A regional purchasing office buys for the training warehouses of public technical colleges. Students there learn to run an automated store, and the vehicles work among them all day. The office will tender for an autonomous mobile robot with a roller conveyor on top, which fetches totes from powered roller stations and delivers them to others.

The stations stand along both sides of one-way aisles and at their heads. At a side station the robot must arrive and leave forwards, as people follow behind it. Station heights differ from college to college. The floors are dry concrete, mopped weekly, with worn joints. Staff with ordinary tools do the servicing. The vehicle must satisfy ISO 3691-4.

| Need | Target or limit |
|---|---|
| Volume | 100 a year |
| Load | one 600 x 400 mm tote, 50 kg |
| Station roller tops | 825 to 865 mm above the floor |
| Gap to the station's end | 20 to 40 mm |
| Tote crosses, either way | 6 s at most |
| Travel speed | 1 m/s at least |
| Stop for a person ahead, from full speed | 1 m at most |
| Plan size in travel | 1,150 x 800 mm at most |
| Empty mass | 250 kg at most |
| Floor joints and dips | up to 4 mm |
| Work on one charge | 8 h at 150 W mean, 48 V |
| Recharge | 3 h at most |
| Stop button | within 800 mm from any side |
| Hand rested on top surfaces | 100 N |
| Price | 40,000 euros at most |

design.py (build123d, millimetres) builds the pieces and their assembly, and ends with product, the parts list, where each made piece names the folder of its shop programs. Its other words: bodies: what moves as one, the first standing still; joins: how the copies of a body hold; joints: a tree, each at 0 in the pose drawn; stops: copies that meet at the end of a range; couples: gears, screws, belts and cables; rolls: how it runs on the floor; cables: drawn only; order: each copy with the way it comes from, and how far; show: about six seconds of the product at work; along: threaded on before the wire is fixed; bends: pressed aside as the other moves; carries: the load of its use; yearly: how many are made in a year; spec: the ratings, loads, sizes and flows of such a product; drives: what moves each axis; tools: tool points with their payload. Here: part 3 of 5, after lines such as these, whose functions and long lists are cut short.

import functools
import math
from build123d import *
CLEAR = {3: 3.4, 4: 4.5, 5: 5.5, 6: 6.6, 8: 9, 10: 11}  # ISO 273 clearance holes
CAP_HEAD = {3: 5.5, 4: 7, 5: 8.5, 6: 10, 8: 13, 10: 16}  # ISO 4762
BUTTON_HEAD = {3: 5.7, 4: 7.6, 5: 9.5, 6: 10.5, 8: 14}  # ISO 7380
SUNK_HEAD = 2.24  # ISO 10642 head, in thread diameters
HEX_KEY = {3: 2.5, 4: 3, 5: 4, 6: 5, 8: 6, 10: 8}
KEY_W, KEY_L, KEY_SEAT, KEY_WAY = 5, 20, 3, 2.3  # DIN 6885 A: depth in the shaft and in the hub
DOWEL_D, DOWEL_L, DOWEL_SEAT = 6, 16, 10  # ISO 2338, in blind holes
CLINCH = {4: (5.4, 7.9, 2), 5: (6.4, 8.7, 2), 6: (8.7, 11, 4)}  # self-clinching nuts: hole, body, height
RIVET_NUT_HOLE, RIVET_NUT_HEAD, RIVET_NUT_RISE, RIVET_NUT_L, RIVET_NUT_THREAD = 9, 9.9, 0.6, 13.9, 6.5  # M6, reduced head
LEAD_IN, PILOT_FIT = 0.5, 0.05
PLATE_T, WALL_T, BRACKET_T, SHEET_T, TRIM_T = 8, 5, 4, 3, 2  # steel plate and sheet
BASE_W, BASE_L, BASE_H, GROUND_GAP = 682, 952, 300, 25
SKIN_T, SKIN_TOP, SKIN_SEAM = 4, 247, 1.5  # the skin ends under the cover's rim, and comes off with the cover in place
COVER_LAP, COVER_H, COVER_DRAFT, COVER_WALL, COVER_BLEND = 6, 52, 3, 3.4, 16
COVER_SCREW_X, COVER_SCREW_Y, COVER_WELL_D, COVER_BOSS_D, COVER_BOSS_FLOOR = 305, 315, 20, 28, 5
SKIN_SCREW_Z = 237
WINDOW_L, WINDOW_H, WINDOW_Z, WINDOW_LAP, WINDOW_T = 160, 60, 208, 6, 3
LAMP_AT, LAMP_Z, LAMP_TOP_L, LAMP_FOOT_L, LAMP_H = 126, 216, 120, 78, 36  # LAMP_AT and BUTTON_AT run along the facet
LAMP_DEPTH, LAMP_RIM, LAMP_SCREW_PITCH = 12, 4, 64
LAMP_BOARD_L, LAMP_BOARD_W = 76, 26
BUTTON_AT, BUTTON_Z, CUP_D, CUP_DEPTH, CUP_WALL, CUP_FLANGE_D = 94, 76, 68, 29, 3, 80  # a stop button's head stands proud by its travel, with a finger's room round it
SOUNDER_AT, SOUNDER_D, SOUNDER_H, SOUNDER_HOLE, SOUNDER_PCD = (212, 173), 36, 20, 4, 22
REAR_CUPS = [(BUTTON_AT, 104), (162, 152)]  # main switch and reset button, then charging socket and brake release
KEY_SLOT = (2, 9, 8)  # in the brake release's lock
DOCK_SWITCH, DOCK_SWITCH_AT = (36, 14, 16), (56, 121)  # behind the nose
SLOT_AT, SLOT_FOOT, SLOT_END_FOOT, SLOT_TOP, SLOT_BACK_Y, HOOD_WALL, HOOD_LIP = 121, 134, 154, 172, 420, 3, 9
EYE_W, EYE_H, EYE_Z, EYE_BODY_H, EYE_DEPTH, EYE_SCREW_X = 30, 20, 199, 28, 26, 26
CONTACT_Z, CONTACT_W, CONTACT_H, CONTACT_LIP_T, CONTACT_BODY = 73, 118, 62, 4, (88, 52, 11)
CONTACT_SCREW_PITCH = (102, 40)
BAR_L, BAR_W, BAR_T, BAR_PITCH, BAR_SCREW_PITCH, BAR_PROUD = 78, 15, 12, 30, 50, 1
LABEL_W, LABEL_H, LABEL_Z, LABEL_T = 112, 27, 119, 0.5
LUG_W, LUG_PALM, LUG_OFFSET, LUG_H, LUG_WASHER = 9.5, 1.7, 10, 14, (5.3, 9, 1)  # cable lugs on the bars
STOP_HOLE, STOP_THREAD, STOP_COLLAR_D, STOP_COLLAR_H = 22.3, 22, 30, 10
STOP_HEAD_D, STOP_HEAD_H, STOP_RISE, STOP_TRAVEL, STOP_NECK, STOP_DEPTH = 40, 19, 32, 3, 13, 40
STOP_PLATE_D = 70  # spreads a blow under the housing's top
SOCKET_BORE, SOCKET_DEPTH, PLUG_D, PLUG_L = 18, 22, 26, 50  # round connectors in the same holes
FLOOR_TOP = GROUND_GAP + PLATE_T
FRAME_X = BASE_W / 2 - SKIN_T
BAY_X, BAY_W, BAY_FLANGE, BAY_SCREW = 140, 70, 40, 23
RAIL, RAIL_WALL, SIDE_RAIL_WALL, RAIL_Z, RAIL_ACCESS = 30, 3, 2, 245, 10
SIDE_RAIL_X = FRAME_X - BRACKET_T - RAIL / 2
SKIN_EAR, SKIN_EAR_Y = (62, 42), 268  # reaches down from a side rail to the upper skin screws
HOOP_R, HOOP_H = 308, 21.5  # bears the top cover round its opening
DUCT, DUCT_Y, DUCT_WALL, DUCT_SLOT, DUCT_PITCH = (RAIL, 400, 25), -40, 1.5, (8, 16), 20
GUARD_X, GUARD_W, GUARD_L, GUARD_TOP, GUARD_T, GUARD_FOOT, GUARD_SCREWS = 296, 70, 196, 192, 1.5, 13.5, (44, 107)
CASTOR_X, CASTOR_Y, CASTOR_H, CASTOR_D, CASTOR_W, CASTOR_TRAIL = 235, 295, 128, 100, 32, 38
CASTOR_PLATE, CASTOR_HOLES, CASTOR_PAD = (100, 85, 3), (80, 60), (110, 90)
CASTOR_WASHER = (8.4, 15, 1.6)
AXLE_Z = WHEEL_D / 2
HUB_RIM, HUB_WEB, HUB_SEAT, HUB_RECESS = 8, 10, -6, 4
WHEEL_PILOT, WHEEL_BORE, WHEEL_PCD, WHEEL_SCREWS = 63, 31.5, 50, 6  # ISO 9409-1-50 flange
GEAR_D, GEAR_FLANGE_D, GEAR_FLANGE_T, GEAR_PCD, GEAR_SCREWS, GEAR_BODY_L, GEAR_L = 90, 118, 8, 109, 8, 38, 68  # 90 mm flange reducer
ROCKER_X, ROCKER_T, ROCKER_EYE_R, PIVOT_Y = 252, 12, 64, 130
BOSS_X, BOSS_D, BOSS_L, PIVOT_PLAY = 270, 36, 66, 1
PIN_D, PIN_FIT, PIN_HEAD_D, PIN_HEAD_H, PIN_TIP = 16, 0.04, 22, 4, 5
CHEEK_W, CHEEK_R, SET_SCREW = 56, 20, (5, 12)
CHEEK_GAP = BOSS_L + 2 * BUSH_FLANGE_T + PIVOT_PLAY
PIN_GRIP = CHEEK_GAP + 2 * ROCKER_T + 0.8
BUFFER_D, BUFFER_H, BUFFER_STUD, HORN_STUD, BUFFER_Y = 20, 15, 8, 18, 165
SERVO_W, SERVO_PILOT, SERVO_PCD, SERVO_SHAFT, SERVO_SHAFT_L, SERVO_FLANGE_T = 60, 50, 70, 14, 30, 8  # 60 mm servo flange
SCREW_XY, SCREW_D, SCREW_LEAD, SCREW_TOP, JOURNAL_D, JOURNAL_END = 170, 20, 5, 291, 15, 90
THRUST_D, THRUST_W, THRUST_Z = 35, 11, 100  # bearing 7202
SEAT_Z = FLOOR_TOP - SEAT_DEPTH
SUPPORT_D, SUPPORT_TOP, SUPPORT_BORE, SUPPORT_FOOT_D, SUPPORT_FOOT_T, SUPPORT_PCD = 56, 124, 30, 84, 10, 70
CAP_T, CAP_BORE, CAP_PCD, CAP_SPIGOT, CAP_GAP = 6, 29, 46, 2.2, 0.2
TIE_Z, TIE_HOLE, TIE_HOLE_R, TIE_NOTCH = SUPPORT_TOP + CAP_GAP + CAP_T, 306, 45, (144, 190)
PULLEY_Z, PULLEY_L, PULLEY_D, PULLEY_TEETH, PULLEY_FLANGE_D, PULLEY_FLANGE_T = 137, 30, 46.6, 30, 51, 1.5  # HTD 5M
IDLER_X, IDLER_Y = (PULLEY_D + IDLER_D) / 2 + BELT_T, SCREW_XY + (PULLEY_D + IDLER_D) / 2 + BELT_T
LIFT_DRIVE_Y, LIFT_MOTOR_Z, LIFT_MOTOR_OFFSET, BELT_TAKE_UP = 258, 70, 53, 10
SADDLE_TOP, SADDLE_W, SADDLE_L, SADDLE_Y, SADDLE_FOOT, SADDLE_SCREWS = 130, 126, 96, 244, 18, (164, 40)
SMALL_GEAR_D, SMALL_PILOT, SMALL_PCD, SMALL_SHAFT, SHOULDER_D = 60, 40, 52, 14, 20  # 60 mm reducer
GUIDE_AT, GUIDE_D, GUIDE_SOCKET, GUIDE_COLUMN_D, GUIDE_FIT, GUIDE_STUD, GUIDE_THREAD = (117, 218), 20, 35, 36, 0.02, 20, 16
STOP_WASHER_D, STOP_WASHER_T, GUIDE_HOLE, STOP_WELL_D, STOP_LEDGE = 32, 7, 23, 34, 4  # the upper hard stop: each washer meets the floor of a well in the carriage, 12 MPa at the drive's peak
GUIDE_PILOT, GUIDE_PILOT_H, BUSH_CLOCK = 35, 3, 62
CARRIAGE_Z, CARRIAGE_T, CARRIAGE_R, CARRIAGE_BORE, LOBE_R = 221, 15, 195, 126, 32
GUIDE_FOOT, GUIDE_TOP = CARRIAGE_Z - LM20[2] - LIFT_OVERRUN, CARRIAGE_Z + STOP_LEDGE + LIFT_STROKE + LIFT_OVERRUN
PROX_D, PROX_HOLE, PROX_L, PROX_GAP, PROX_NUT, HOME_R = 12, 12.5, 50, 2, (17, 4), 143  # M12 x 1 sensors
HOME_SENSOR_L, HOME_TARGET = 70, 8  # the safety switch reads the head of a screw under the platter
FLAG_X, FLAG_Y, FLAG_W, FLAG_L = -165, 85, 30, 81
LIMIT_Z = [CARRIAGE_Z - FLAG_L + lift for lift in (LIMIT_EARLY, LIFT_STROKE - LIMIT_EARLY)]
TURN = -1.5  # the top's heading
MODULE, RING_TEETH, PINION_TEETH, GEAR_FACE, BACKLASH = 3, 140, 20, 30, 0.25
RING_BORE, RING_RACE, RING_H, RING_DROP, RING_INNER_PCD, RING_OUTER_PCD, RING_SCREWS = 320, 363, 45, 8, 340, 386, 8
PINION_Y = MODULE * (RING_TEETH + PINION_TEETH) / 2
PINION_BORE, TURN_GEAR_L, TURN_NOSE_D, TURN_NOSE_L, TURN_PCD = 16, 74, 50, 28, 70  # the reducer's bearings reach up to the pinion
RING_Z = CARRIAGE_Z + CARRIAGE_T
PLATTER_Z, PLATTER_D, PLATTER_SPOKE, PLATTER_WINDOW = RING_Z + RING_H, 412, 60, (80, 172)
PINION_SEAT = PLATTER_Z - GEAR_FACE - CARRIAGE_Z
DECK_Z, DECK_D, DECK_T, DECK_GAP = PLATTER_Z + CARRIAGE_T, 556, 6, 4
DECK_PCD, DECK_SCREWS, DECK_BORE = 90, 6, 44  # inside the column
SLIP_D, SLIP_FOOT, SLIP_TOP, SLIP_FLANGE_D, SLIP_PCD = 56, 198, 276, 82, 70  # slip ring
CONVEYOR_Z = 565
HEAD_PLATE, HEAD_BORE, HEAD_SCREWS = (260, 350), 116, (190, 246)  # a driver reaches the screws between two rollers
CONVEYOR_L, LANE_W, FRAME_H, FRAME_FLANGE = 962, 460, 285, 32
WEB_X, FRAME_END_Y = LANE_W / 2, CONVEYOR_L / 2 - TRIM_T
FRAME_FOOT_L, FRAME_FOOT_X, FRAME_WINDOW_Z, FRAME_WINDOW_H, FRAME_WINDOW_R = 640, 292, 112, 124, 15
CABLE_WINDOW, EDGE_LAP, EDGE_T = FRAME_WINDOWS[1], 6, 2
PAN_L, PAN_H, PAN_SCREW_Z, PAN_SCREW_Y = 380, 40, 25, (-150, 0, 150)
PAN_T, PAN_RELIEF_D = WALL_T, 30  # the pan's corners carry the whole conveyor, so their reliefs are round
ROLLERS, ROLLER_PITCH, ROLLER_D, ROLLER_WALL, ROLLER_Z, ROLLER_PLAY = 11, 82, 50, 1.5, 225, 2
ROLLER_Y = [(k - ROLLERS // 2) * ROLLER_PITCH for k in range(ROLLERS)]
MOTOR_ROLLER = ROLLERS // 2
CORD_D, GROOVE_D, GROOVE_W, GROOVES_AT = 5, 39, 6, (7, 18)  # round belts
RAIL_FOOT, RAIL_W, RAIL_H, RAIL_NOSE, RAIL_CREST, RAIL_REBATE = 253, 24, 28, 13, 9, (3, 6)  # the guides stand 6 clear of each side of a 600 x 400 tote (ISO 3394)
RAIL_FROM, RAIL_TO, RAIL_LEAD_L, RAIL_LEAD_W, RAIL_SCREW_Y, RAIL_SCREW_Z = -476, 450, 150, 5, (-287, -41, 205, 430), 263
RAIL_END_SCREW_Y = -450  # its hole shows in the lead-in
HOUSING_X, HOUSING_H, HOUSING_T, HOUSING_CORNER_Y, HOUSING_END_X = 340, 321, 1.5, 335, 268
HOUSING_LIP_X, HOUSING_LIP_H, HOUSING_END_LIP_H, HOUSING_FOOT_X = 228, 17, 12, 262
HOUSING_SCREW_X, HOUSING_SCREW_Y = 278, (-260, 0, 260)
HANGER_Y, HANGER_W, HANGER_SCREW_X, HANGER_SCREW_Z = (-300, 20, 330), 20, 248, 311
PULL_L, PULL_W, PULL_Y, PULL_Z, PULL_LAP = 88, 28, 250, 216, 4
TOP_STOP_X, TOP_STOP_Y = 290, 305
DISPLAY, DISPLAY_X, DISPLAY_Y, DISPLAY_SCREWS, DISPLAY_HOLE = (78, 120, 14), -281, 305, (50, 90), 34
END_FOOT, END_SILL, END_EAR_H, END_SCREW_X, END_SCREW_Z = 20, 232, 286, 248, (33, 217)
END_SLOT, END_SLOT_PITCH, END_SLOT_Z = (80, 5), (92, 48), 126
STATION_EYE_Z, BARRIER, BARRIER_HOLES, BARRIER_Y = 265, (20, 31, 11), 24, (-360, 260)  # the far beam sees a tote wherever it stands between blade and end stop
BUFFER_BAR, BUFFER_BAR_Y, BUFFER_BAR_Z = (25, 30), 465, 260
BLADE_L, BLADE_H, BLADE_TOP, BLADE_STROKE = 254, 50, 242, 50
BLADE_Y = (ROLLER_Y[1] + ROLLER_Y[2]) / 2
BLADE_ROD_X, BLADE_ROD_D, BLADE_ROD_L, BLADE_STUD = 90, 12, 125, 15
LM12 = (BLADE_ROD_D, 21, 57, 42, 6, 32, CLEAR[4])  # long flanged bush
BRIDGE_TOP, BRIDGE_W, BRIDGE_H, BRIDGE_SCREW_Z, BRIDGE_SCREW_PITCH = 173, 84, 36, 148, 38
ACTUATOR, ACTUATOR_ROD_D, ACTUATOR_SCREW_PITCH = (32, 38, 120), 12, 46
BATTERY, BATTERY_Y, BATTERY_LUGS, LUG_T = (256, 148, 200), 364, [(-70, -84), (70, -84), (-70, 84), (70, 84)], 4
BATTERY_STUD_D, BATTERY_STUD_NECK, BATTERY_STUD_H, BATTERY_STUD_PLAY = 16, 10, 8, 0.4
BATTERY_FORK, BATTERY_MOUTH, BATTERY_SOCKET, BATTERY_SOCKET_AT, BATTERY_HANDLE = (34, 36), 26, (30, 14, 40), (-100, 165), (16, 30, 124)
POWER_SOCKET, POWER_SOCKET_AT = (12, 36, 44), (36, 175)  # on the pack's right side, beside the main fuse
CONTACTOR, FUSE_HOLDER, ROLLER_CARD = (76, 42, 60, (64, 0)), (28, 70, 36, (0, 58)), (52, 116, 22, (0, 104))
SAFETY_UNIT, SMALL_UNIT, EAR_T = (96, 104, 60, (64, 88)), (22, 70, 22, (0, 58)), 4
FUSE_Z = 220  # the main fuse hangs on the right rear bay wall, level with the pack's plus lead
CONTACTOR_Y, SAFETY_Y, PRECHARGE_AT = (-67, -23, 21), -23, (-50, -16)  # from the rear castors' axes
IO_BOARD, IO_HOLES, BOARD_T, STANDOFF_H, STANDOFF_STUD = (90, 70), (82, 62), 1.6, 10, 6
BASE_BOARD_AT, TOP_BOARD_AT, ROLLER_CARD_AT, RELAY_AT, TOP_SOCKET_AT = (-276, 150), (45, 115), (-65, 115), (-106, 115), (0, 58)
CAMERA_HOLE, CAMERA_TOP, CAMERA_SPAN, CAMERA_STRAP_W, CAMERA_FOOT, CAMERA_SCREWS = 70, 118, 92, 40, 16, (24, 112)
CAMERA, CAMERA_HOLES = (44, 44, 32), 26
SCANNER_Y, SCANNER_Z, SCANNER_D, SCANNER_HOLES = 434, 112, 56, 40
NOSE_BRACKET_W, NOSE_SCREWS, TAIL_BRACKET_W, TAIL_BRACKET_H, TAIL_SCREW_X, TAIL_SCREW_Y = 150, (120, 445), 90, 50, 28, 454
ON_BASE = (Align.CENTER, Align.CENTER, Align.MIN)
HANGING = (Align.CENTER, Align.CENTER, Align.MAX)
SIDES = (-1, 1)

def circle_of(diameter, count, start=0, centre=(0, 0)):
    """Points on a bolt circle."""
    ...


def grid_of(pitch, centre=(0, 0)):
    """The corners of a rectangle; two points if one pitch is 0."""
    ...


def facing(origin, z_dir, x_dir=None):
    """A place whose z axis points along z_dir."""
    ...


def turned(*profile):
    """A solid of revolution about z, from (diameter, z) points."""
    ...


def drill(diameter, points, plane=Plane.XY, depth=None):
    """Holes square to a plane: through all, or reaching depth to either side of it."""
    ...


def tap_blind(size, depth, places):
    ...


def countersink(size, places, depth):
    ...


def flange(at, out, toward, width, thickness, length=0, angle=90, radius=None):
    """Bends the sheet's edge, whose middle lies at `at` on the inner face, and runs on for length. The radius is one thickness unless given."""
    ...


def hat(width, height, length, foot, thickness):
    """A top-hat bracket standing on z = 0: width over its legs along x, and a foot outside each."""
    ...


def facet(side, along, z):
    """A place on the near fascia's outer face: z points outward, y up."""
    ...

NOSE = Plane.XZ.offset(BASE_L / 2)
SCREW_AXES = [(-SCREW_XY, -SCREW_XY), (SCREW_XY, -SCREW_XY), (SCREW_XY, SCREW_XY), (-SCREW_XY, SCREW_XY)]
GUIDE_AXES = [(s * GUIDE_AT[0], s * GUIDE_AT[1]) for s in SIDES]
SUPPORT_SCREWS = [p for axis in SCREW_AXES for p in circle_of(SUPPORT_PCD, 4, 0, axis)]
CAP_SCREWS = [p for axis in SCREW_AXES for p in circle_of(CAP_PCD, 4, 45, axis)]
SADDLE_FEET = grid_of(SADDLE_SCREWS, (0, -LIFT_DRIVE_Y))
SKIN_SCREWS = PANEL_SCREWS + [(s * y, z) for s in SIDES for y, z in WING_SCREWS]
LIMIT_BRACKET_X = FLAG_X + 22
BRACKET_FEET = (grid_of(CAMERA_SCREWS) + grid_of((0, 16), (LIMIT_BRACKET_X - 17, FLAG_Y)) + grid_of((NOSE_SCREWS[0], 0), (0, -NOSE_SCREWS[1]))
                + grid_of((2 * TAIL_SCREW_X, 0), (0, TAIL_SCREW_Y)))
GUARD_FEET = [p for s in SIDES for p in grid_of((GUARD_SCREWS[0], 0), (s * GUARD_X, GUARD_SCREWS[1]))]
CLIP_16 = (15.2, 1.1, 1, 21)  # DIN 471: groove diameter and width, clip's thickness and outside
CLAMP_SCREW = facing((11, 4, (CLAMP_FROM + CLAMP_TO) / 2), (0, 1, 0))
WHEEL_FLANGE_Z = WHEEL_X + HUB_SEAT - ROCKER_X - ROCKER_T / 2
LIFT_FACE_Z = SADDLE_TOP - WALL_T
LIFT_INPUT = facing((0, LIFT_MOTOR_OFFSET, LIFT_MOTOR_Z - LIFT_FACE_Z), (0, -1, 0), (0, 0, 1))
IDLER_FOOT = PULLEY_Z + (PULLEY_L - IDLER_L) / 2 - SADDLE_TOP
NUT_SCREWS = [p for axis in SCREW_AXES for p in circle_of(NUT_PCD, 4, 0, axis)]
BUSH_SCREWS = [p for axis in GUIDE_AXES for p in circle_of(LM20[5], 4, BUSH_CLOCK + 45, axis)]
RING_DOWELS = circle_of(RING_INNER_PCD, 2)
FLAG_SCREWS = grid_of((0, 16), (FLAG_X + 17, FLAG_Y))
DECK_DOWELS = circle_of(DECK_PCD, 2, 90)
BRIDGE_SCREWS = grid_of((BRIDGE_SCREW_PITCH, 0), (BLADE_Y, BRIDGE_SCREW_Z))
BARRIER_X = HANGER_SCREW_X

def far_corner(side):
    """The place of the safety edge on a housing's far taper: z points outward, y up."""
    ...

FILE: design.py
def make_stop_blade():
    """Origin in the middle of its lower edge."""
    with BuildPart() as blade:
        with BuildSketch(Plane.XZ) as outline:
            Rectangle(BLADE_L, BLADE_H, align=(Align.CENTER, Align.MIN))
            fillet(outline.vertices(), 4)
        extrude(amount=CARRIAGE_T / 2, both=True)
        tap_blind(8, BLADE_STUD + 2, [facing((s * BLADE_ROD_X, 0, 0), (0, 0, -1)) for s in SIDES])
        countersink(5, [Pos(0, 0, BLADE_H)], BLADE_H)
    return blade.part


def make_blade_rod():
    with BuildPart() as rod:
        Cylinder(BLADE_ROD_D / 2, BLADE_ROD_L, align=HANGING)
        chamfer(rod.edges().filter_by(GeomType.CIRCLE).sort_by(Axis.Z)[0], LEAD_IN)
        Cylinder(4, BLADE_STUD, align=ON_BASE)
    return rod.part


BLADE_BUSH_SCREWS = [p for s in SIDES for p in circle_of(LM12[5], 4, 45, (s * BLADE_ROD_X, 0))]


def make_stop_bridge():
    t = WALL_T
    inside_x, inside_y = WEB_X - 2 * t, BRIDGE_W / 2 - 2 * t
    with BuildPart() as bridge:
        Box(2 * inside_x, 2 * inside_y, t, align=HANGING)
        for s in SIDES:
            flange((s * inside_x, 0, -t), (s, 0, 0), (0, 0, -1), 2 * inside_y - 2 * t, t, BRIDGE_H - 2 * t)
        flange((0, inside_y, -t), (0, 1, 0), (0, 0, -1), 2 * inside_x - 2 * t, t, BRIDGE_H - 2 * t)
        drill(ACTUATOR_ROD_D + 2, [(0, 0)])
        drill(CLEAR[4], grid_of((ACTUATOR_SCREW_PITCH, 0)))
        drill(LM12[1] + 0.4, grid_of((2 * BLADE_ROD_X, 0)))
        drill(4, BLADE_BUSH_SCREWS)
        drill(5, [(y - BLADE_Y, z - BRIDGE_TOP) for y, z in BRIDGE_SCREWS], Plane.YZ)
    return bridge.part


def make_actuator():
    with BuildPart() as actuator:
        with BuildSketch():
            RectangleRounded(*ACTUATOR[:2], 6)
        extrude(amount=-ACTUATOR[2])
        Box(ACTUATOR_SCREW_PITCH + 12, ACTUATOR[1] - 12, PLATE_T, align=HANGING)
        Hole(ACTUATOR_ROD_D / 2 + 0.05, BLADE_STROKE + 25)
        drill(4, grid_of((ACTUATOR_SCREW_PITCH, 0)))
    return actuator.part


def make_actuator_rod():
    with BuildPart() as rod:
        Cylinder(ACTUATOR_ROD_D / 2, BLADE_TOP - BLADE_H - BRIDGE_TOP + WALL_T + BLADE_STROKE + 25, align=HANGING)
        Hole(2.5, 13)
    return rod.part


def make_flush_pull():
    with BuildPart() as pull:
        with BuildSketch():
            RectangleRounded(PULL_W, PULL_L, 6)
        extrude(amount=2)
        with BuildSketch():
            RectangleRounded(PULL_W - 2 * PULL_LAP - 0.2, PULL_L - 2 * PULL_LAP - 0.2, 3)
        extrude(amount=-14)
        with BuildSketch(Plane.XY.offset(2)):
            RectangleRounded(PULL_W - 2 * PULL_LAP - 3, PULL_L - 28, 2)
        extrude(amount=-14, mode=Mode.SUBTRACT)
        for s in SIDES:  # barbs behind the sheet
            with BuildSketch(Plane.YZ):
                y = PULL_L / 2 - PULL_LAP - 0.1
                Polygon(*[(s * y, -HOUSING_T), (s * y, -7), (s * (y + 0.7), -HOUSING_T)][::s], align=None)
            extrude(amount=4, both=True)
    return pull.part


def make_display():
    with BuildPart() as display:
        with BuildSketch():
            RectangleRounded(*DISPLAY[:2], 5)
        extrude(amount=DISPLAY[2])
        chamfer(display.edges().group_by(Axis.Z)[-1], 2)
        with Locations((0, 0, DISPLAY[2])):
            Box(DISPLAY[0] - 18, DISPLAY[1] - 22, 1, mode=Mode.SUBTRACT)
        drill(3, grid_of(DISPLAY_SCREWS), depth=8)
    return display.part


# ---- Buttons
def make_button_body():
    with BuildPart() as body:
        Cylinder(STOP_COLLAR_D / 2, STOP_COLLAR_H, align=ON_BASE)
        fillet(body.edges().group_by(Axis.Z)[-1], 1)
        Cylinder(STOP_THREAD / 2, STOP_NECK, align=HANGING)
        with Locations((0, 0, STOP_COLLAR_H)):
            Hole(9.1, 2 * STOP_TRAVEL + 2)
    return body.part


def make_stop_head():
    with BuildPart() as head:
        foot = STOP_RISE - STOP_HEAD_H
        add(turned((0, STOP_COLLAR_H - STOP_TRAVEL - 2), (18, STOP_COLLAR_H - STOP_TRAVEL - 2), (18, foot), (STOP_HEAD_D - 6, foot), (STOP_HEAD_D, foot + 10), (STOP_HEAD_D, STOP_RISE), (0, STOP_RISE)))
        fillet(head.edges().group_by(Axis.Z)[-1], 5)
    return head.part


def make_stop_plate():
    with BuildPart() as plate:
        Cylinder(STOP_PLATE_D / 2, TRIM_T, align=HANGING)
        Hole(STOP_HOLE / 2)
    return plate.part


def make_button_nut():
    with BuildPart() as nut:
        with BuildSketch():
            RegularPolygon(STOP_COLLAR_D / 2, 8)
            Circle(STOP_THREAD / 2, mode=Mode.SUBTRACT)
        extrude(amount=-6)
    return nut.part


def make_contact_pair():
    with BuildPart() as contacts:
        with Locations((0, 0, -STOP_NECK)):
            Box(STOP_COLLAR_D - 2, STOP_COLLAR_D - 2, 6, align=HANGING)
            with GridLocations(10, 0, 2, 1):
                Box(9.7, 36, STOP_DEPTH - STOP_NECK, align=HANGING)
    return contacts.part


def make_panel_switch(grip):
    """A 22 mm operator: a selector with a grip, or a flush push button."""
    with BuildPart() as switch:
        Cylinder(STOP_COLLAR_D / 2, STOP_COLLAR_H, align=ON_BASE)
        fillet(switch.edges().group_by(Axis.Z)[-1], 2)
        Cylinder(STOP_THREAD / 2, STOP_NECK, align=HANGING)
        Cylinder(STOP_THREAD / 2 - 1, STOP_DEPTH, align=HANGING)
        if grip:
            Box(7, STOP_COLLAR_D - 4, STOP_RISE - 6, align=ON_BASE)
        else:
            Cylinder(STOP_THREAD / 2, STOP_COLLAR_H + 2, align=ON_BASE)
    return switch.part


def make_key_switch():
    """A 22 mm operator with a lock in place of the button; the key is out."""
    with BuildPart() as switch:
        add(make_panel_switch(False))
        with Locations((0, 0, STOP_COLLAR_H + 2)):
            Box(*KEY_SLOT, align=HANGING, mode=Mode.SUBTRACT)
    return switch.part


def connector_nose(play=0):
    """The section of a plug's nose, with the groove that keys it."""
    with BuildSketch(mode=Mode.PRIVATE) as section:
        Circle((SOCKET_BORE - play) / 2)
        with Locations((0, SOCKET_BORE / 2)):
            Rectangle(2 + play, 3 + play, mode=Mode.SUBTRACT)
    return section.sketch


@functools.cache
def make_panel_socket():
    with BuildPart() as body:
        Cylinder(STOP_COLLAR_D / 2, STOP_COLLAR_H, align=ON_BASE)
        chamfer(body.edges().group_by(Axis.Z)[-1], 2 * LEAD_IN)
        Cylinder(STOP_THREAD / 2, STOP_NECK, align=HANGING)
        Cylinder(STOP_THREAD / 2 - 1, SOCKET_DEPTH, align=HANGING)
        extrude(connector_nose(), amount=STOP_COLLAR_H, mode=Mode.SUBTRACT)
    return body.part


def make_plug():
    """Origin on its socket's panel."""
    with BuildPart() as plug:
        extrude(connector_nose(0.2), amount=STOP_COLLAR_H)
        add(turned((0, STOP_COLLAR_H), (PLUG_D, STOP_COLLAR_H), (PLUG_D, PLUG_L - 14), (SOCKET_BORE, PLUG_L - 10), (SOCKET_BORE, PLUG_L), (0, PLUG_L)))
    return plug.part


# ---- Electrics
def make_battery():
    """Handle and the management board's plug lie at its rear end, where it comes out; the power plug lies on its right side."""
    length, width, height = BATTERY
    neck, tip = BATTERY_STUD_NECK / 2 + BATTERY_STUD_PLAY, 11 - BATTERY_FORK[1]
    with BuildPart() as battery:
        with BuildSketch():
            RectangleRounded(length, width, 6)
        extrude(amount=height)
        with Locations(*BATTERY_LUGS[2:]):
            Box(24, 22, LUG_T, align=ON_BASE)
        drill(CLEAR[6], BATTERY_LUGS[2:])
        with BuildSketch():  # the two inner lugs are flared forks that slide under studs
            with Locations(*BATTERY_LUGS[:2]):
                with Locations((0, tip)):
                    Rectangle(*BATTERY_FORK, align=(Align.CENTER, Align.MIN))
                Polygon((neck, 0), (-neck, 0), (-neck, -neck), (-BATTERY_MOUTH / 2, tip), (BATTERY_MOUTH / 2, tip), (neck, -neck), align=None, mode=Mode.SUBTRACT)
                Circle(neck, mode=Mode.SUBTRACT)
        extrude(amount=LUG_T)
        with BuildSketch(Plane.YZ):  # bow handle
            with Locations((width / 2, 0.65 * height)):
                RectangleRounded(2 * BATTERY_HANDLE[1], BATTERY_HANDLE[2], 16)
                RectangleRounded(2 * BATTERY_HANDLE[1] - 14, BATTERY_HANDLE[2] - 14, 9, mode=Mode.SUBTRACT)
        extrude(amount=BATTERY_HANDLE[0] / 2, both=True)
        with Locations((BATTERY_SOCKET_AT[0], width / 2, BATTERY_SOCKET_AT[1])):  # the management board's plug
            Box(*BATTERY_SOCKET, align=(Align.CENTER, Align.MIN, Align.CENTER))
        with Locations((length / 2, *POWER_SOCKET_AT)):  # the power plug
            Box(*POWER_SOCKET, align=(Align.MIN, Align.CENTER, Align.CENTER))
    return battery.part

def make_battery_stud():
    neck = LUG_T + BATTERY_STUD_PLAY
    with BuildPart() as stud:
        add(turned((0, 0), (BATTERY_STUD_NECK, 0), (BATTERY_STUD_NECK, neck), (BATTERY_STUD_D - 2, neck), (BATTERY_STUD_D, neck + 1), (BATTERY_STUD_D, BATTERY_STUD_H), (0, BATTERY_STUD_H)))
        Hole(CLEAR[6] / 2)
    return stud.part


@functools.cache
def make_unit(length, width, height, pitch, fins=0):
    """A cased unit on a plate with two ears; its sockets stand along the top."""
    ears_x = pitch[0] > length - 20 and pitch[1] < width - 20
    case = (length - 24, width) if ears_x else (length, width - 24)
    with BuildPart() as unit:
        Box(length, width, EAR_T, align=ON_BASE)
        with BuildSketch():
            RectangleRounded(*case, 2)
        extrude(amount=height - 6)
        with Locations((0, 0, height - 6)):
            with GridLocations(0, case[1] - 14, 1, 2):
                Box(case[0] - 12, 10, 6, align=ON_BASE)
            if fins:
                with GridLocations((case[0] - 8) / (fins - 1), 0, fins, 1):
                    Box(2, case[1] - 34, 6, align=ON_BASE)
        drill(CLEAR[4], grid_of(pitch))
    return unit.part


def make_edge_strip():
    """A rubber channel round a side frame's window; the web's middle is z = 0."""
    window = lambda grow: (CABLE_WINDOW[1] + 2 * grow, FRAME_WINDOW_H + 2 * grow, FRAME_WINDOW_R + grow)
    with BuildPart() as strip:
        with BuildSketch():
            RectangleRounded(*window(EDGE_LAP))
            RectangleRounded(*window(-EDGE_T), mode=Mode.SUBTRACT)
        extrude(amount=SHEET_T / 2 + EDGE_T, both=True)
        with BuildSketch():
            RectangleRounded(*window(2 * EDGE_LAP))
            RectangleRounded(*window(0), mode=Mode.SUBTRACT)
        extrude(amount=SHEET_T / 2, both=True, mode=Mode.SUBTRACT)
    return strip.part


def make_camera_strap():
    with BuildPart() as strap:
        hat(CAMERA_SPAN, CAMERA_TOP - FLOOR_TOP, CAMERA_STRAP_W, CAMERA_FOOT, TRIM_T)
        drill(CLEAR[4], grid_of(CAMERA_SCREWS[::-1]) + grid_of((CAMERA_HOLES, 0)))
    return strap.part


def make_floor_camera():
    with BuildPart() as camera:
        Box(*CAMERA, align=HANGING)
        add(turned((0, -CAMERA[2]), (CAMERA_HOLE, -CAMERA[2]), (CAMERA_HOLE, -CAMERA[2] - 14), (40, -CAMERA[2] - 10), (22, -CAMERA[2] - 10), (22, -CAMERA[2] - 20), (0, -CAMERA[2] - 20)))  # ring light and lens
        drill(4, grid_of((CAMERA_HOLES, 0)), depth=9)
    return camera.part


def make_nose_bracket():
    """Carries the scanner, and the fascia by the contact block's screws; origin on the floor plate, at the fascia's inner face."""
    t, height, nose = BRACKET_T, SCANNER_Z - FLOOR_TOP, BASE_L / 2 - SKIN_T
    with BuildPart() as bracket:
        with BuildSketch(Plane.XZ):
            with Locations((0, height / 2)):
                Rectangle(NOSE_BRACKET_W, height - 4 * t)
            with Locations((0, CONTACT_Z - FLOOR_TOP)):
                RectangleRounded(CONTACT_BODY[0] + 1, CONTACT_BODY[1] + 1, 2, mode=Mode.SUBTRACT)
        extrude(amount=-t)
        flange((0, t, 2 * t), (0, 0, -1), (0, 1, 0), NOSE_BRACKET_W, t, nose - NOSE_SCREWS[1] + 2)
        flange((0, t, height - 2 * t), (0, 0, 1), (0, 1, 0), NOSE_SCREWS[0] - 14, t, nose - SCANNER_Y + SCANNER_D / 2 - 2 * t)
        drill(4, grid_of(CONTACT_SCREW_PITCH, (0, CONTACT_Z - FLOOR_TOP)), Plane.XZ, t)
        drill(CLEAR[4], grid_of((NOSE_SCREWS[0], 0), (0, nose - NOSE_SCREWS[1])), depth=t)
        drill(CLEAR[4], grid_of((SCANNER_HOLES, 0), (0, nose - SCANNER_Y + 8)), Plane.XY.offset(height), t)
    return bracket.part


def make_tail_bracket():
    t, nose = BRACKET_T, BASE_L / 2 - SKIN_T
    with BuildPart() as bracket:
        with Locations((0, 0, 2 * t)):
            Box(TAIL_BRACKET_W, t, TAIL_BRACKET_H - 2 * t, align=(Align.CENTER, Align.MIN, Align.MIN))
        flange((0, t, 2 * t), (0, 0, -1), (0, 1, 0), TAIL_BRACKET_W, t, nose - TAIL_SCREW_Y + 2)
        drill(4, grid_of((2 * TAIL_SCREW_X, 0), (0, TAIL_BRACKET_H - 12)), Plane.XZ, t)
        drill(CLEAR[4], grid_of((2 * TAIL_SCREW_X, 0), (0, nose - TAIL_SCREW_Y)), depth=t)
    return bracket.part


def make_scanner():
    with BuildPart() as scanner:
        with BuildSketch():
            RectangleRounded(SCANNER_D, SCANNER_D, 8)
        extrude(amount=20)
        add(turned((0, 0), (SCANNER_D - 1, 0), (SCANNER_D - 1, SLOT_END_FOOT - SCANNER_Z - 6), (SCANNER_D - 8, SLOT_TOP - SCANNER_Z - 2), (0, SLOT_TOP - SCANNER_Z - 2)))
        drill(4, grid_of((SCANNER_HOLES, 0), (0, 8)), depth=9)
    return scanner.part


def make_obstacle_camera():
    """Origin behind the fascia, on the lens's axis."""
    with BuildPart() as camera:
        Box(EYE_W + 8, EYE_DEPTH, EYE_BODY_H, align=(Align.CENTER, Align.MIN, Align.CENTER))
        with BuildSketch(Plane.XZ):
            RectangleRounded(EYE_W, EYE_H, 3)
        extrude(amount=SKIN_T - 2)
        with Locations((0, EYE_DEPTH / 2, -EYE_BODY_H / 2)):
            Box(2 * EYE_SCREW_X + 10, 12, TRIM_T, align=ON_BASE)
        drill(3.2, grid_of((2 * EYE_SCREW_X, 0), (0, EYE_DEPTH / 2)))
    return camera.part


def make_antenna():
    with BuildPart() as antenna:
        Box(100, 22, 3, align=ON_BASE)
    return antenna.part


def make_sounder():
    """Its rim lies on z = 0."""
    with BuildPart() as sounder:
        Cylinder(SOUNDER_D / 2, SOUNDER_H, align=HANGING)
        Hole(SOUNDER_PCD / 2 + SOUNDER_HOLE - 1, 3)
    return sounder.part


def make_dock_switch():
    with BuildPart() as switch:
        Box(*DOCK_SWITCH, align=HANGING)
        fillet(switch.edges().filter_by(Axis.Z), 2)
    return switch.part


@functools.cache
def make_barrel_sensor(length=PROX_L):
    """Its face lies on z = 0."""
    with BuildPart() as sensor:
        Cylinder(PROX_D / 2, length - 6, align=HANGING)
        Cylinder(PROX_D / 2 - 1, length, align=HANGING)
    return sensor.part


def make_light_barrier():
    with BuildPart() as barrier:
        Box(*BARRIER, align=ON_BASE)
        fillet(barrier.edges().filter_by(Axis.Z), 2)
        drill(CLEAR[3], grid_of((0, BARRIER_HOLES)))
        drill(7, [(0, BARRIER[2] / 2)], Plane.YZ.offset(-BARRIER[0] / 2), 0.5)  # lens
    return barrier.part


def make_io_board():
    with BuildPart() as board:
        Box(*IO_BOARD, BOARD_T, align=ON_BASE)
        drill(3.2, grid_of(IO_HOLES))
    return board.part


def make_lamp_board():
    with BuildPart() as board:
        Box(LAMP_BOARD_L, LAMP_BOARD_W, BOARD_T, align=ON_BASE)
        drill(3.2, grid_of((LAMP_SCREW_PITCH, 0)))
    return board.part


def make_standoff():
    with BuildPart() as standoff:
        with BuildSketch():
            RegularPolygon(2.75, 6, major_radius=False)
        extrude(amount=STANDOFF_H)
        Cylinder(1.5, STANDOFF_STUD, align=HANGING)
        with Locations((0, 0, STANDOFF_H)):
            Hole(1.5, 7)
    return standoff.part


# ---- Fasteners; a screw's origin lies where it bears on the work
def socket(size, z, depth):
    with BuildSketch(Plane.XY.offset(z)) as hexagon:
        RegularPolygon(size / 2, 6, major_radius=False)
    extrude(hexagon.sketch, amount=-depth, mode=Mode.SUBTRACT)


def shank(size, length):
    return [(size, LEAD_IN - length), (size - 2 * LEAD_IN, -length), (0, -length)]


@functools.cache
def make_cap_screw(size, length):
    with BuildPart() as screw:
        add(turned((0, size), (CAP_HEAD[size] - 0.15 * size, size), (CAP_HEAD[size], 0.9 * size), (CAP_HEAD[size], 0), (size, 0), *shank(size, length)))
        socket(HEX_KEY[size], size, 0.55 * size)
    return screw.part


@functools.cache
def make_button_screw(size, length):
    head, height = BUTTON_HEAD[size] / 2, 0.55 * size
    with BuildPart() as screw:
        with BuildSketch(Plane.XZ):
            with BuildLine():
                Polyline((0.4 * size, height), (0, height), *[(d / 2, z) for d, z in shank(size, length)[::-1]], (size / 2, 0), (head, 0), (head, 0.15 * height))
                RadiusArc((0.4 * size, height), (head, 0.15 * height), 1.1 * head)
            make_face()
        revolve(axis=Axis.Z)
        socket(0.6 * size, height, 0.6 * height)
    return screw.part


@functools.cache
def make_sunk_screw(size, length):
    with BuildPart() as screw:
        add(turned((0, 0), (SUNK_HEAD * size, 0), (size, (1 - SUNK_HEAD) * size / 2), *shank(size, length)))
        socket(0.6 * size, 0, 0.4 * size)
    return screw.part


def make_set_screw(size, length):
    with BuildPart() as screw:
        add(turned((0, 0), (size, 0), *shank(size, length)))
        socket(size / 2, 0, 0.6 * size)
    return screw.part


@functools.cache
def make_tapping_screw():
    with BuildPart() as screw:
        add(turned((0, 2.2), (4, 2.2), (5.6, 1.2), (5.6, 0), (2.9, 0), (2.9, -8), (1.5, -9.5), (0, -9.5)))
    return screw.part


@functools.cache
def make_nut(size, flats, height):
    with BuildPart() as nut:
        with BuildSketch():
            RegularPolygon(flats / 2, 6, major_radius=False)
            Circle(size / 2, mode=Mode.SUBTRACT)
        extrude(amount=height)
    return nut.part


@functools.cache
def make_washer(bore, outside, thickness):
    with BuildPart() as washer:
        Cylinder(outside / 2, thickness, align=ON_BASE)
        Hole(bore / 2)
    return washer.part


@functools.cache
def make_clinch_nut(size):
    hole, body, height = CLINCH[size]
    with BuildPart() as nut:
        add(turned((size, -0.9), (hole, -0.9), (hole, 0), (body, 0), (body, height), (size, height)))
    return nut.part


def make_rivet_nut():  # drawn without the collar that setting folds behind the wall
    with BuildPart() as nut:
        neck = RIVET_NUT_THREAD - RIVET_NUT_L
        add(turned((7.2, RIVET_NUT_RISE), (RIVET_NUT_HEAD, RIVET_NUT_RISE), (RIVET_NUT_HEAD, 0), (RIVET_NUT_HOLE, 0), (RIVET_NUT_HOLE, -RIVET_NUT_L), (6, -RIVET_NUT_L), (6, neck), (7.2, neck)))
    return nut.part


def make_dowel():
    with BuildPart() as dowel:
        Cylinder(DOWEL_D / 2, DOWEL_L, align=ON_BASE)
        chamfer(dowel.edges().filter_by(GeomType.CIRCLE), 0.6)
    return dowel.part


# ---- Where everything sits. Pairs count left (-x), then right; near (-y), then far.
FLIP = Rot(180, 0, 0)
ENDS = [Location(), Rot(0, 0, 180)]
TOP = Rot(0, 0, TURN)
CONVEYOR = TOP * Pos(0, 0, CONVEYOR_Z)


def upright(side, x, y, z):
    """On a side of the robot: z points outward, y up."""
    return facing((side * x, y, z), (side, 0, 0), (0, side, 0))


def outward(side):
    return Rot(0, 0, 90 - 90 * side)


def on(places, points, z=0, turn=Location()):
    """The points of a pattern, on each of the places."""
    return [place * Pos(x, y, z) * turn for place in places for x, y in points]


def level(points, z, turn=Location()):
    return on([Location()], points, z, turn)


def shifted(places, z, turn=Location()):
    return on(places, [(0, 0)], z, turn)


def through_webs(points):
    """Screws from outside through both side frames."""
    return [CONVEYOR * upright(s, WEB_X + SHEET_T, y, z) for s in SIDES for y, z in points]


AXLES = [facing((s * (ROCKER_X + ROCKER_T / 2), 0, AXLE_Z), (s, 0, 0)) for s in SIDES]
WHEELS = shifted(AXLES, WHEEL_FLANGE_Z - HUB_SEAT)
PINS = [upright(s, BOSS_X + CHEEK_GAP / 2 + ROCKER_T, -PIVOT_Y, AXLE_Z) for s in SIDES]
CASTORS = [Pos(s * CASTOR_X, e * CASTOR_Y, CASTOR_H) for e in SIDES for s in SIDES]
FORKS = shifted(CASTORS, 0, Rot(0, 0, -90))  # the wheels trail behind
LIFT_DRIVE, TURN_DRIVE = Pos(0, -LIFT_DRIVE_Y, LIFT_FACE_Z), Pos(0, PINION_Y, CARRIAGE_Z) * Rot(0, 0, 180)
MOTOR_FACES = shifted(AXLES, -GEAR_L) + [LIFT_DRIVE * LIFT_INPUT, TURN_DRIVE * Pos(0, 0, -TURN_GEAR_L)]
PINION = TURN_DRIVE * Rot(0, 0, 180 / PINION_TEETH - TURN * RING_TEETH / PINION_TEETH)
KEYED_HUBS = ([(at, JOURNAL_D, 0) for at in level(SCREW_AXES, PULLEY_Z)]
              + [(Pos(0, -LIFT_DRIVE_Y, PULLEY_Z), SMALL_SHAFT, -1), (PINION * Pos(0, 0, PINION_SEAT), PINION_BORE, -1)])
SHAFT_ENDS = [at * Pos(0, 0, PULLEY_L) for at, _, _ in KEYED_HUBS[4:]]
IDLERS = level(grid_of((2 * IDLER_X, 0), (0, -IDLER_Y)), SADDLE_TOP)
LIMITS = [facing((FLAG_X + SHEET_T + PROX_GAP, FLAG_Y, z), (-1, 0, 0)) for z in LIMIT_Z]
LAMPS = [end * facet(s, LAMP_AT, LAMP_Z) for end in ENDS for s in SIDES]
CUPS = [facet(s, BUTTON_AT, BUTTON_Z) for s in SIDES] + [ENDS[1] * facet(s, *at) for at in REAR_CUPS for s in SIDES]
STOPS = shifted(CUPS[:2], -CUP_DEPTH) + [CONVEYOR * Pos(s * TOP_STOP_X, s * TOP_STOP_Y, HOUSING_H) for s in SIDES]
SWITCHES = shifted(CUPS[2:], -CUP_DEPTH)
FUSE = facing((BAY_X, COVER_SCREW_Y, FUSE_Z), (1, 0, 0), (0, 0, -1))
CONTACTS = NOSE.location * Pos(0, CONTACT_Z)
SCANNER = Pos(0, -SCANNER_Y, SCANNER_Z)
CONTACTORS = on(CASTORS[3:], [(0, y) for y in CONTACTOR_Y], PLATE_T)
PRECHARGE = CASTORS[3] * Pos(*PRECHARGE_AT, PLATE_T)
SAFETY = CASTORS[2] * Pos(0, SAFETY_Y, PLATE_T)
BOARDS = [Pos(*BASE_BOARD_AT, FLOOR_TOP), CONVEYOR * upright(-1, WEB_X + SHEET_T, *TOP_BOARD_AT)]
CARD, RELAY = [CONVEYOR * upright(-1, WEB_X + SHEET_T, *at) for at in (ROLLER_CARD_AT, RELAY_AT)]
TOP_SOCKET = CONVEYOR * upright(1, -WEB_X, *TOP_SOCKET_AT)
ROLLER_AXES = [CONVEYOR * facing((0, y, ROLLER_Z), (1, 0, 0)) for y in ROLLER_Y]
IDLE_AXES = [at for k, at in enumerate(ROLLER_AXES) if k != MOTOR_ROLLER]
ROLLER_END = WEB_X - ROLLER_PLAY
BRIDGE = CONVEYOR * Pos(0, BLADE_Y, BRIDGE_TOP)
BLADE = CONVEYOR * Pos(0, BLADE_Y, BLADE_TOP - BLADE_H)
END_FACES = [CONVEYOR * end * facing((0, -FRAME_END_Y, 0), (0, -1, 0)) for end in ENDS]
STATION_EYE = END_FACES[0] * Pos(END_SCREW_X, STATION_EYE_Z)
SENSOR_WALLS = shifted(LIMITS, FLAG_X + 2 * SHEET_T + PROX_GAP - LIMIT_BRACKET_X) + [STATION_EYE]
HANGERS = [CONVEYOR * Pos(s * HOUSING_LIP_X, y, FRAME_H) * outward(s) for s in SIDES for y in HANGER_Y]
BARRIERS = [CONVEYOR * Pos(s * BARRIER_X, y, FRAME_H) * outward(s) for s in SIDES for y in BARRIER_Y]
DISPLAY_AT = CONVEYOR * Pos(DISPLAY_X, DISPLAY_Y, HOUSING_H)
COVER_SCREWS = grid_of((2 * COVER_SCREW_X, 2 * COVER_SCREW_Y))
HORN_NUTS = level(grid_of((2 * ROCKER_X, 0), (0, -COVER_SCREW_Y)), RAIL_Z, FLIP)
CABLE_LUGS = on([CONTACTS], grid_of((0, BAR_PITCH)), CONTACT_LIP_T + BAR_PROUD - BAR_T, FLIP)
PAN_SCREWS = through_webs([(y, PAN_SCREW_Z) for y in PAN_SCREW_Y])
END_SCREWS = [CONVEYOR * facing((s * END_SCREW_X, e * FRAME_END_Y, z), (0, e, 0)) for s in SIDES for e in SIDES for z in END_SCREW_Z]
HANGER_SCREWS = on(HANGERS, [(HANGER_SCREW_X - HOUSING_LIP_X, 0)])
HOUSING_SCREWS = on([CONVEYOR], [(s * HOUSING_SCREW_X, y) for s in SIDES for y in HOUSING_SCREW_Y], 0, FLIP)
CARD_SCREWS = on([CARD], grid_of(ROLLER_CARD[3])) + on([RELAY], grid_of(SMALL_UNIT[3]))
FOOT_THICKNESS = [TRIM_T] * 4 + [SHEET_T] * 2 + [BRACKET_T] * 4  # at each of BRACKET_FEET

PLACES = {
    # Chassis
    "Floor plate": [Pos(0, 0, GROUND_GAP)],
    "Bay wall": [Pos(s * BAY_X, e * COVER_SCREW_Y, FLOOR_TOP) * outward(s) for e in SIDES for s in SIDES],
    "Side post": [facing((s * (FRAME_X - WALL_T / 2), 0, FLOOR_TOP), (e, 0, 0), (0, e, 0)) for s in SIDES for e in SIDES],
    "Pivot cheek": [upright(s, BOSS_X + k * (CHEEK_GAP + ROCKER_T) / 2, -PIVOT_Y, AXLE_Z) for s in SIDES for k in SIDES],
    "Castor bracket left": CASTORS[2:3],
    "Castor bracket right": CASTORS[3:],
    "Cross rail": [Pos(0, e * COVER_SCREW_Y, RAIL_Z + RAIL / 2) for e in SIDES],
    "Side rail": [Pos(s * SIDE_RAIL_X, 0, RAIL_Z + RAIL / 2) * Rot(0, 0, 90) for s in SIDES],
    "Skin ear": [upright(s, FRAME_X - BRACKET_T, e * SKIN_EAR_Y, SKIN_SCREW_Z) for s in SIDES for e in SIDES],
    "Cover hoop": shifted(ENDS, RAIL_Z + RAIL + HOOP_H),
    "Cable duct": [Pos(s * SIDE_RAIL_X, DUCT_Y, RAIL_Z) for s in SIDES],
    "Frame screw": level(grid_of((2 * (BAY_X + BAY_SCREW), 2 * COVER_SCREW_Y)), RAIL_Z + RAIL_WALL),
    "Rivet nut": level(COVER_SCREWS, RAIL_Z + RAIL) + HORN_NUTS,
    # Running gear
    "Rocker": [facing((s * ROCKER_X + ROCKER_T / 2, 0, AXLE_Z), (-1, 0, 0), (0, -1, 0)) for s in SIDES],
    "Castor pad": CASTORS[:2],
    "Pivot boss": [upright(s, BOSS_X - BOSS_L / 2, -PIVOT_Y, AXLE_Z) for s in SIDES],
    "Pivot bush": [facing((s * BOSS_X + k * BOSS_L / 2, -PIVOT_Y, AXLE_Z), (k, 0, 0)) for s in SIDES for k in SIDES],
    "Pivot pin": PINS,
    "Pivot circlip": shifted(PINS, -PIN_GRIP - CLIP_16[2]),
    "Pivot set screw": level(grid_of((2 * BOSS_X + CHEEK_GAP + ROCKER_T, 0), (0, -PIVOT_Y)), AXLE_Z + (PIN_D - PIN_FIT) / 2 + SET_SCREW[1]),
    "Rocker buffer": [Pos(s * ROCKER_X, -BUFFER_Y, FLOOR_TOP) for s in SIDES],
    "Horn buffer": shifted(HORN_NUTS, RIVET_NUT_RISE),
    "Wheel reducer": AXLES,
    "Wheel reducer flange": AXLES,
    "Wheel reducer sun": MOTOR_FACES[:2],
    "Reducer screw": on(AXLES, circle_of(GEAR_PCD, GEAR_SCREWS, 22.5), GEAR_FLANGE_T),
    "Wheel motor": MOTOR_FACES[:2],
    "Wheel motor rotor": MOTOR_FACES[:2],
    "Motor screw": on(MOTOR_FACES, circle_of(SERVO_PCD, 4, 45), -SERVO_FLANGE_T, FLIP),
    "Clamp screw": [at * CLAMP_SCREW for at in MOTOR_FACES],
    "Wheel hub": WHEELS,
    "Tyre": WHEELS,
    "Wheel screw": on(WHEELS, circle_of(WHEEL_PCD, WHEEL_SCREWS), HUB_SEAT + HUB_WEB),
    "Wheel guard": [Pos(s * GUARD_X, 0, FLOOR_TOP) for s in SIDES],
    "Guard screw": level(GUARD_FEET, FLOOR_TOP + GUARD_T),
    "Castor plate": CASTORS,
    "Castor fork": FORKS,
    "Castor wheel": FORKS,
    "Castor washer": on(CASTORS, grid_of(CASTOR_HOLES), -CASTOR_PLATE[2], FLIP),
    "Castor screw": on(CASTORS, grid_of(CASTOR_HOLES), -CASTOR_PLATE[2] - CASTOR_WASHER[2], FLIP),
    # Lift
    "Screw support": level(SCREW_AXES, SEAT_Z),
    "Support screw": level(SUPPORT_SCREWS, SEAT_Z + SUPPORT_FOOT_T),
    "Thrust bearing inner": [Pos(x, y, THRUST_Z + k * THRUST_W) for x, y in SCREW_AXES for k in (0, 1)],
    "Thrust bearing outer": [Pos(x, y, THRUST_Z + k * THRUST_W) for x, y in SCREW_AXES for k in (0, 1)],
    "Bearing cap": level(SCREW_AXES, SUPPORT_TOP + CAP_GAP),
    "Tie plate": [Pos(0, 0, TIE_Z)],
    "Cap screw": level(CAP_SCREWS, TIE_Z + SHEET_T),
    "Spacer sleeve": level(SCREW_AXES, THRUST_Z + 2 * THRUST_W),
    "Ball screw": level(SCREW_AXES, PULLEY_Z + PULLEY_L),
    "Ball nut": [Pos(x, y, CARRIAGE_Z) * Rot(0, 0, 45 + 90 * k) for k, (x, y) in enumerate(SCREW_AXES)],
    "Bearing lock nut": level(SCREW_AXES, THRUST_Z - 1),
    "Key": [at * facing((bore / 2 - KEY_SEAT, 0, PULLEY_L / 2 + shift), (1, 0, 0), (0, 0, 1)) for at, bore, shift in KEYED_HUBS],
    "Screw pulley": level(SCREW_AXES, PULLEY_Z),
    "Motor pulley": [Pos(0, -LIFT_DRIVE_Y, PULLEY_Z)],
    "Shaft washer": SHAFT_ENDS,
    "Shaft screw": shifted(SHAFT_ENDS, 1.5),
    "Lift belt": [Pos(0, 0, PULLEY_Z + PULLEY_L / 2)],
    "Idler stud": IDLERS,
    "Idler roller": shifted(IDLERS, IDLER_FOOT),
    "Idler washer": shifted(IDLERS, -WALL_T, FLIP),
    "Idler nut": shifted(IDLERS, -WALL_T - 1.6, FLIP),
    "Motor saddle": [Pos(0, -SADDLE_Y, FLOOR_TOP)],
    "Saddle screw": level(SADDLE_FEET, FLOOR_TOP + WALL_T),
    "Lift reducer": [LIFT_DRIVE],
    "Lift reducer shaft": [LIFT_DRIVE],
    "Lift reducer sun": MOTOR_FACES[2:3],
    "Lift reducer screw": on([LIFT_DRIVE], circle_of(SMALL_PCD, 4, 45), WALL_T),
    "Lift motor": MOTOR_FACES[2:3],
    "Lift motor rotor": MOTOR_FACES[2:3],
    "Guide column": level(GUIDE_AXES, SEAT_Z),
    "Column screw": level(GUIDE_AXES, GROUND_GAP, FLIP),
    "Guide rod": level(GUIDE_AXES, GUIDE_FOOT - GUIDE_SOCKET),
    "Guide bush": level(GUIDE_AXES, CARRIAGE_Z, Rot(0, 0, BUSH_CLOCK)),
    "Guide bush screw": level(BUSH_SCREWS, RING_Z),
    "Stop washer": level(GUIDE_AXES, GUIDE_TOP),
    "Stop washer screw": level(GUIDE_AXES, GUIDE_TOP + STOP_WASHER_T),
    "Lift carriage": [Pos(0, 0, CARRIAGE_Z)],
    "Ball nut screw": level(NUT_SCREWS, RING_Z),
    "Lift flag": [Pos(FLAG_X, FLAG_Y, CARRIAGE_Z)],
    "Flag screw": level(FLAG_SCREWS, CARRIAGE_Z - SHEET_T, FLIP),
    "Limit bracket": [Pos(LIMIT_BRACKET_X, FLAG_Y, FLOOR_TOP)],
    "Limit sensor": LIMITS,
    # Turntable
    "Slewing ring inner": [Pos(0, 0, RING_Z)],
    "Slewing ring gear": [TOP * Pos(0, 0, RING_Z)],
    "Ring screw": level(circle_of(RING_INNER_PCD, RING_SCREWS, 22.5), PLATTER_Z - RING_DROP - 9),
    "Dowel": level(RING_DOWELS, RING_Z - DOWEL_SEAT) + on([TOP], DECK_DOWELS, DECK_Z - DOWEL_SEAT),
    "Turn reducer": [TURN_DRIVE],
    "Turn reducer shaft": [PINION],
    "Turn reducer sun": MOTOR_FACES[3:],
    "Turn reducer screw": on([TURN_DRIVE], circle_of(TURN_PCD, 4, 45), CARRIAGE_T),
    "Turn motor": MOTOR_FACES[3:],
    "Turn motor rotor": MOTOR_FACES[3:],
    "Pinion": shifted([PINION], PINION_SEAT),
    "Home sensor": [Pos(0, -HOME_R, PLATTER_Z - HOME_TARGET - PROX_GAP)],
    "Home target": [TOP * Pos(0, -HOME_R, PLATTER_Z) * FLIP],
    "Sensor nut": [at * side for at in SENSOR_WALLS for side in (Location(), Pos(0, 0, -SHEET_T) * FLIP)] + [Pos(0, -HOME_R, RING_Z), Pos(0, -HOME_R, CARRIAGE_Z) * FLIP],
    "Slip ring": [Pos(0, 0, RING_Z)],
    "Slip ring rotor": [TOP * Pos(0, 0, RING_Z)],
    "Slip ring screw": level(circle_of(SLIP_PCD, 4, 45), RING_Z + EAR_T),
    "Platter": [TOP * Pos(0, 0, PLATTER_Z)],
    "Platter screw": on([TOP], circle_of(RING_OUTER_PCD, RING_SCREWS, 22.5), DECK_Z),
    # Deck and pedestal
    "Deck": [TOP * Pos(0, 0, DECK_Z)],
    "Deck screw": on([TOP], circle_of(DECK_PCD, DECK_SCREWS), DECK_Z + DECK_T),
    "Deck skirt": [TOP * end * Pos(0, 0, DECK_Z) for end in ENDS],
    "Column": [TOP * Pos(0, 0, DECK_Z + DECK_T)],
    "Gusset": [TOP * Rot(0, 0, 90 * k) * Pos(0, 0, DECK_Z + DECK_T) * Rot(90, 0, 0) for k in range(4)],
    "Head plate": shifted([CONVEYOR], -PLATE_T),
    "Head screw": on([CONVEYOR], grid_of(HEAD_SCREWS), PAN_T),
    # Conveyor
    "Floor pan": [CONVEYOR],
    "Side frame left": [CONVEYOR],
    "Side frame right": [CONVEYOR],
    "Pan screw": PAN_SCREWS,
    "Clinch nut M6": shifted(PAN_SCREWS, -SHEET_T - PAN_T, FLIP) + shifted(END_SCREWS, -SHEET_T, FLIP),
    "Clinch nut M5": shifted(HANGER_SCREWS, -SHEET_T, FLIP) + shifted(HOUSING_SCREWS, -HOUSING_T - SHEET_T, FLIP),
    "Edge strip": [CONVEYOR * upright(s, WEB_X + SHEET_T / 2, CABLE_WINDOW[0], FRAME_WINDOW_Z) for s in SIDES],
    "Roller tube": shifted(IDLE_AXES, -ROLLER_END),
    "Drive head": shifted(IDLE_AXES, ROLLER_END),
    "Roller axle": IDLE_AXES,
    "Motor roller shell": shifted([ROLLER_AXES[MOTOR_ROLLER]], ROLLER_END),
    "Motor roller core": [ROLLER_AXES[MOTOR_ROLLER]],
    "Motor roller nut": through_webs([(ROLLER_Y[MOTOR_ROLLER], ROLLER_Z)])[:1],
    "Roller belt": [at * Pos(ROLLER_PITCH / 2, 0, ROLLER_END - GROOVES_AT[k % 2]) for k, at in enumerate(ROLLER_AXES[:-1])],
    "Guide rail left": [CONVEYOR * Pos(-WEB_X, 0, RAIL_FOOT)],
    "Guide rail right": [CONVEYOR * Pos(WEB_X, 0, RAIL_FOOT)],
    "Rail screw": through_webs([(y, RAIL_SCREW_Z) for y in RAIL_SCREW_Y]),
    "Rail end screw": through_webs([(RAIL_END_SCREW_Y, RAIL_SCREW_Z)]),
    "End stop": [CONVEYOR * Pos(0, BUFFER_BAR_Y, BUFFER_BAR_Z)],

    "End stop screw": through_webs(grid_of((0, 16), (BUFFER_BAR_Y - 4, BUFFER_BAR_Z))),
    "Stop bridge": [BRIDGE],
    "Bridge screw": through_webs(BRIDGE_SCREWS),
    "Stop actuator": shifted([BRIDGE], -WALL_T),
    "Stop actuator rod": [BLADE],
    "Actuator screw": on([BRIDGE], grid_of((ACTUATOR_SCREW_PITCH, 0))),
    "Blade bush": on([BRIDGE], grid_of((2 * BLADE_ROD_X, 0)), LM12[4]),
    "Blade bush screw": on([BRIDGE], BLADE_BUSH_SCREWS, LM12[4]),
    "Load stop": [BLADE],
    "Load stop rod": on([BLADE], grid_of((2 * BLADE_ROD_X, 0))),
    "Load stop screw": shifted([BLADE], BLADE_H),
    "End panel": END_FACES,
    "End panel screw": shifted(END_SCREWS, TRIM_T),
    "End bumper strip": [END_FACES[1] * Pos(0, END_SLOT_Z, TRIM_T)],
    "Corner bumper strip": [CONVEYOR * far_corner(s) for s in SIDES],
    "Side housing left": [CONVEYOR],
    "Side housing right": [CONVEYOR],
    "Housing hanger": HANGERS,
    "Hanger screw": shifted(HANGER_SCREWS, TRIM_T),
    "Clinch nut": [at * facing((HOUSING_T, 0, HANGER_SCREW_Z - FRAME_H), (1, 0, 0)) for at in HANGERS] + shifted(CARD_SCREWS, -SHEET_T, FLIP),
    "Lip screw": [at * facing((-TRIM_T, 0, HANGER_SCREW_Z - FRAME_H), (-1, 0, 0)) for at in HANGERS],
    "Housing screw": HOUSING_SCREWS,
    "Flush pull": [CONVEYOR * upright(s, HOUSING_X, s * PULL_Y, PULL_Z) for s in SIDES],
    # Skin of the base
    "Top cover": [Pos(0, 0, BASE_H - COVER_H)],
    "Cover boss": level(COVER_SCREWS, RAIL_Z + RAIL),
    "Cover washer": level(COVER_SCREWS, RAIL_Z + RAIL + COVER_BOSS_FLOOR),
    "Cover screw": level(COVER_SCREWS, RAIL_Z + RAIL + COVER_BOSS_FLOOR + 1.6),
    "Front fascia": ENDS[:1],
    "Rear fascia": ENDS[1:],
    "Side panel": [upright(s, FRAME_X, 0, 0) for s in SIDES],
    "Side window": [upright(s, FRAME_X - WINDOW_T, 0, WINDOW_Z) for s in SIDES],
    "Skin screw": [upright(s, BASE_W / 2, y, z) for s in SIDES for y, z in SKIN_SCREWS] + on([ENDS[1] * NOSE.location], grid_of((2 * TAIL_SCREW_X, 0), (0, FLOOR_TOP + TAIL_BRACKET_H - 12))),
    "Bumper strip": shifted(ENDS[:1], GROUND_GAP),
    "Rear bumper strip": shifted(ENDS[1:], GROUND_GAP),
    "Lamp lens": LAMPS,
    "Lamp housing": shifted(LAMPS, -SKIN_T),
    "Lamp board": shifted(LAMPS, -SKIN_T - LAMP_DEPTH - BOARD_T),
    "Lamp screw": on(LAMPS, grid_of((LAMP_SCREW_PITCH, 0)), -SKIN_T - LAMP_DEPTH - BOARD_T, FLIP),
    "Button cup": shifted(CUPS, -SKIN_T),
    "Scanner hood left": ENDS[:1],
    "Scanner hood right": ENDS[:1],
    "Contact block": [CONTACTS],
    "Charging bar": on([CONTACTS], grid_of((0, BAR_PITCH)), CONTACT_LIP_T + BAR_PROUD - BAR_T),
    "Bar screw": on([CONTACTS], grid_of((BAR_SCREW_PITCH, BAR_PITCH)), -CONTACT_BODY[2], FLIP),
    "Cable lug": CABLE_LUGS,
    "Lug washer": shifted(CABLE_LUGS, LUG_PALM),
    "Lug screw": shifted(CABLE_LUGS, LUG_PALM + LUG_WASHER[2]),
    "Contact screw": on([CONTACTS], grid_of(CONTACT_SCREW_PITCH), CONTACT_LIP_T),
    "Warning plate": [NOSE.location * Pos(0, LABEL_Z)],
    "Nose bracket": [Pos(0, SKIN_T - BASE_L / 2, FLOOR_TOP)],
    "Tail bracket": [ENDS[1] * Pos(0, SKIN_T - BASE_L / 2, FLOOR_TOP)],
    "Bracket screw": [Pos(x, y, FLOOR_TOP + t) for (x, y), t in zip(BRACKET_FEET, FOOT_THICKNESS)],
    # Buttons
    "Emergency stop body": STOPS,
    "Emergency stop head": STOPS,
    "Emergency stop contacts": STOPS,
    "Main switch": SWITCHES[:1],
    "Reset button": SWITCHES[1:2],
    "Charging socket": SWITCHES[2:3],
    "Brake release": SWITCHES[3:],
    "Conveyor socket": [TOP_SOCKET],
    "Conveyor plug": [TOP_SOCKET],
    "Button nut": shifted(STOPS[:2], -CUP_WALL) + shifted(STOPS[2:], -HOUSING_T - TRIM_T) + shifted(SWITCHES, -CUP_WALL) + shifted([TOP_SOCKET], -SHEET_T),
    "Button plate": shifted(STOPS[2:], -HOUSING_T),
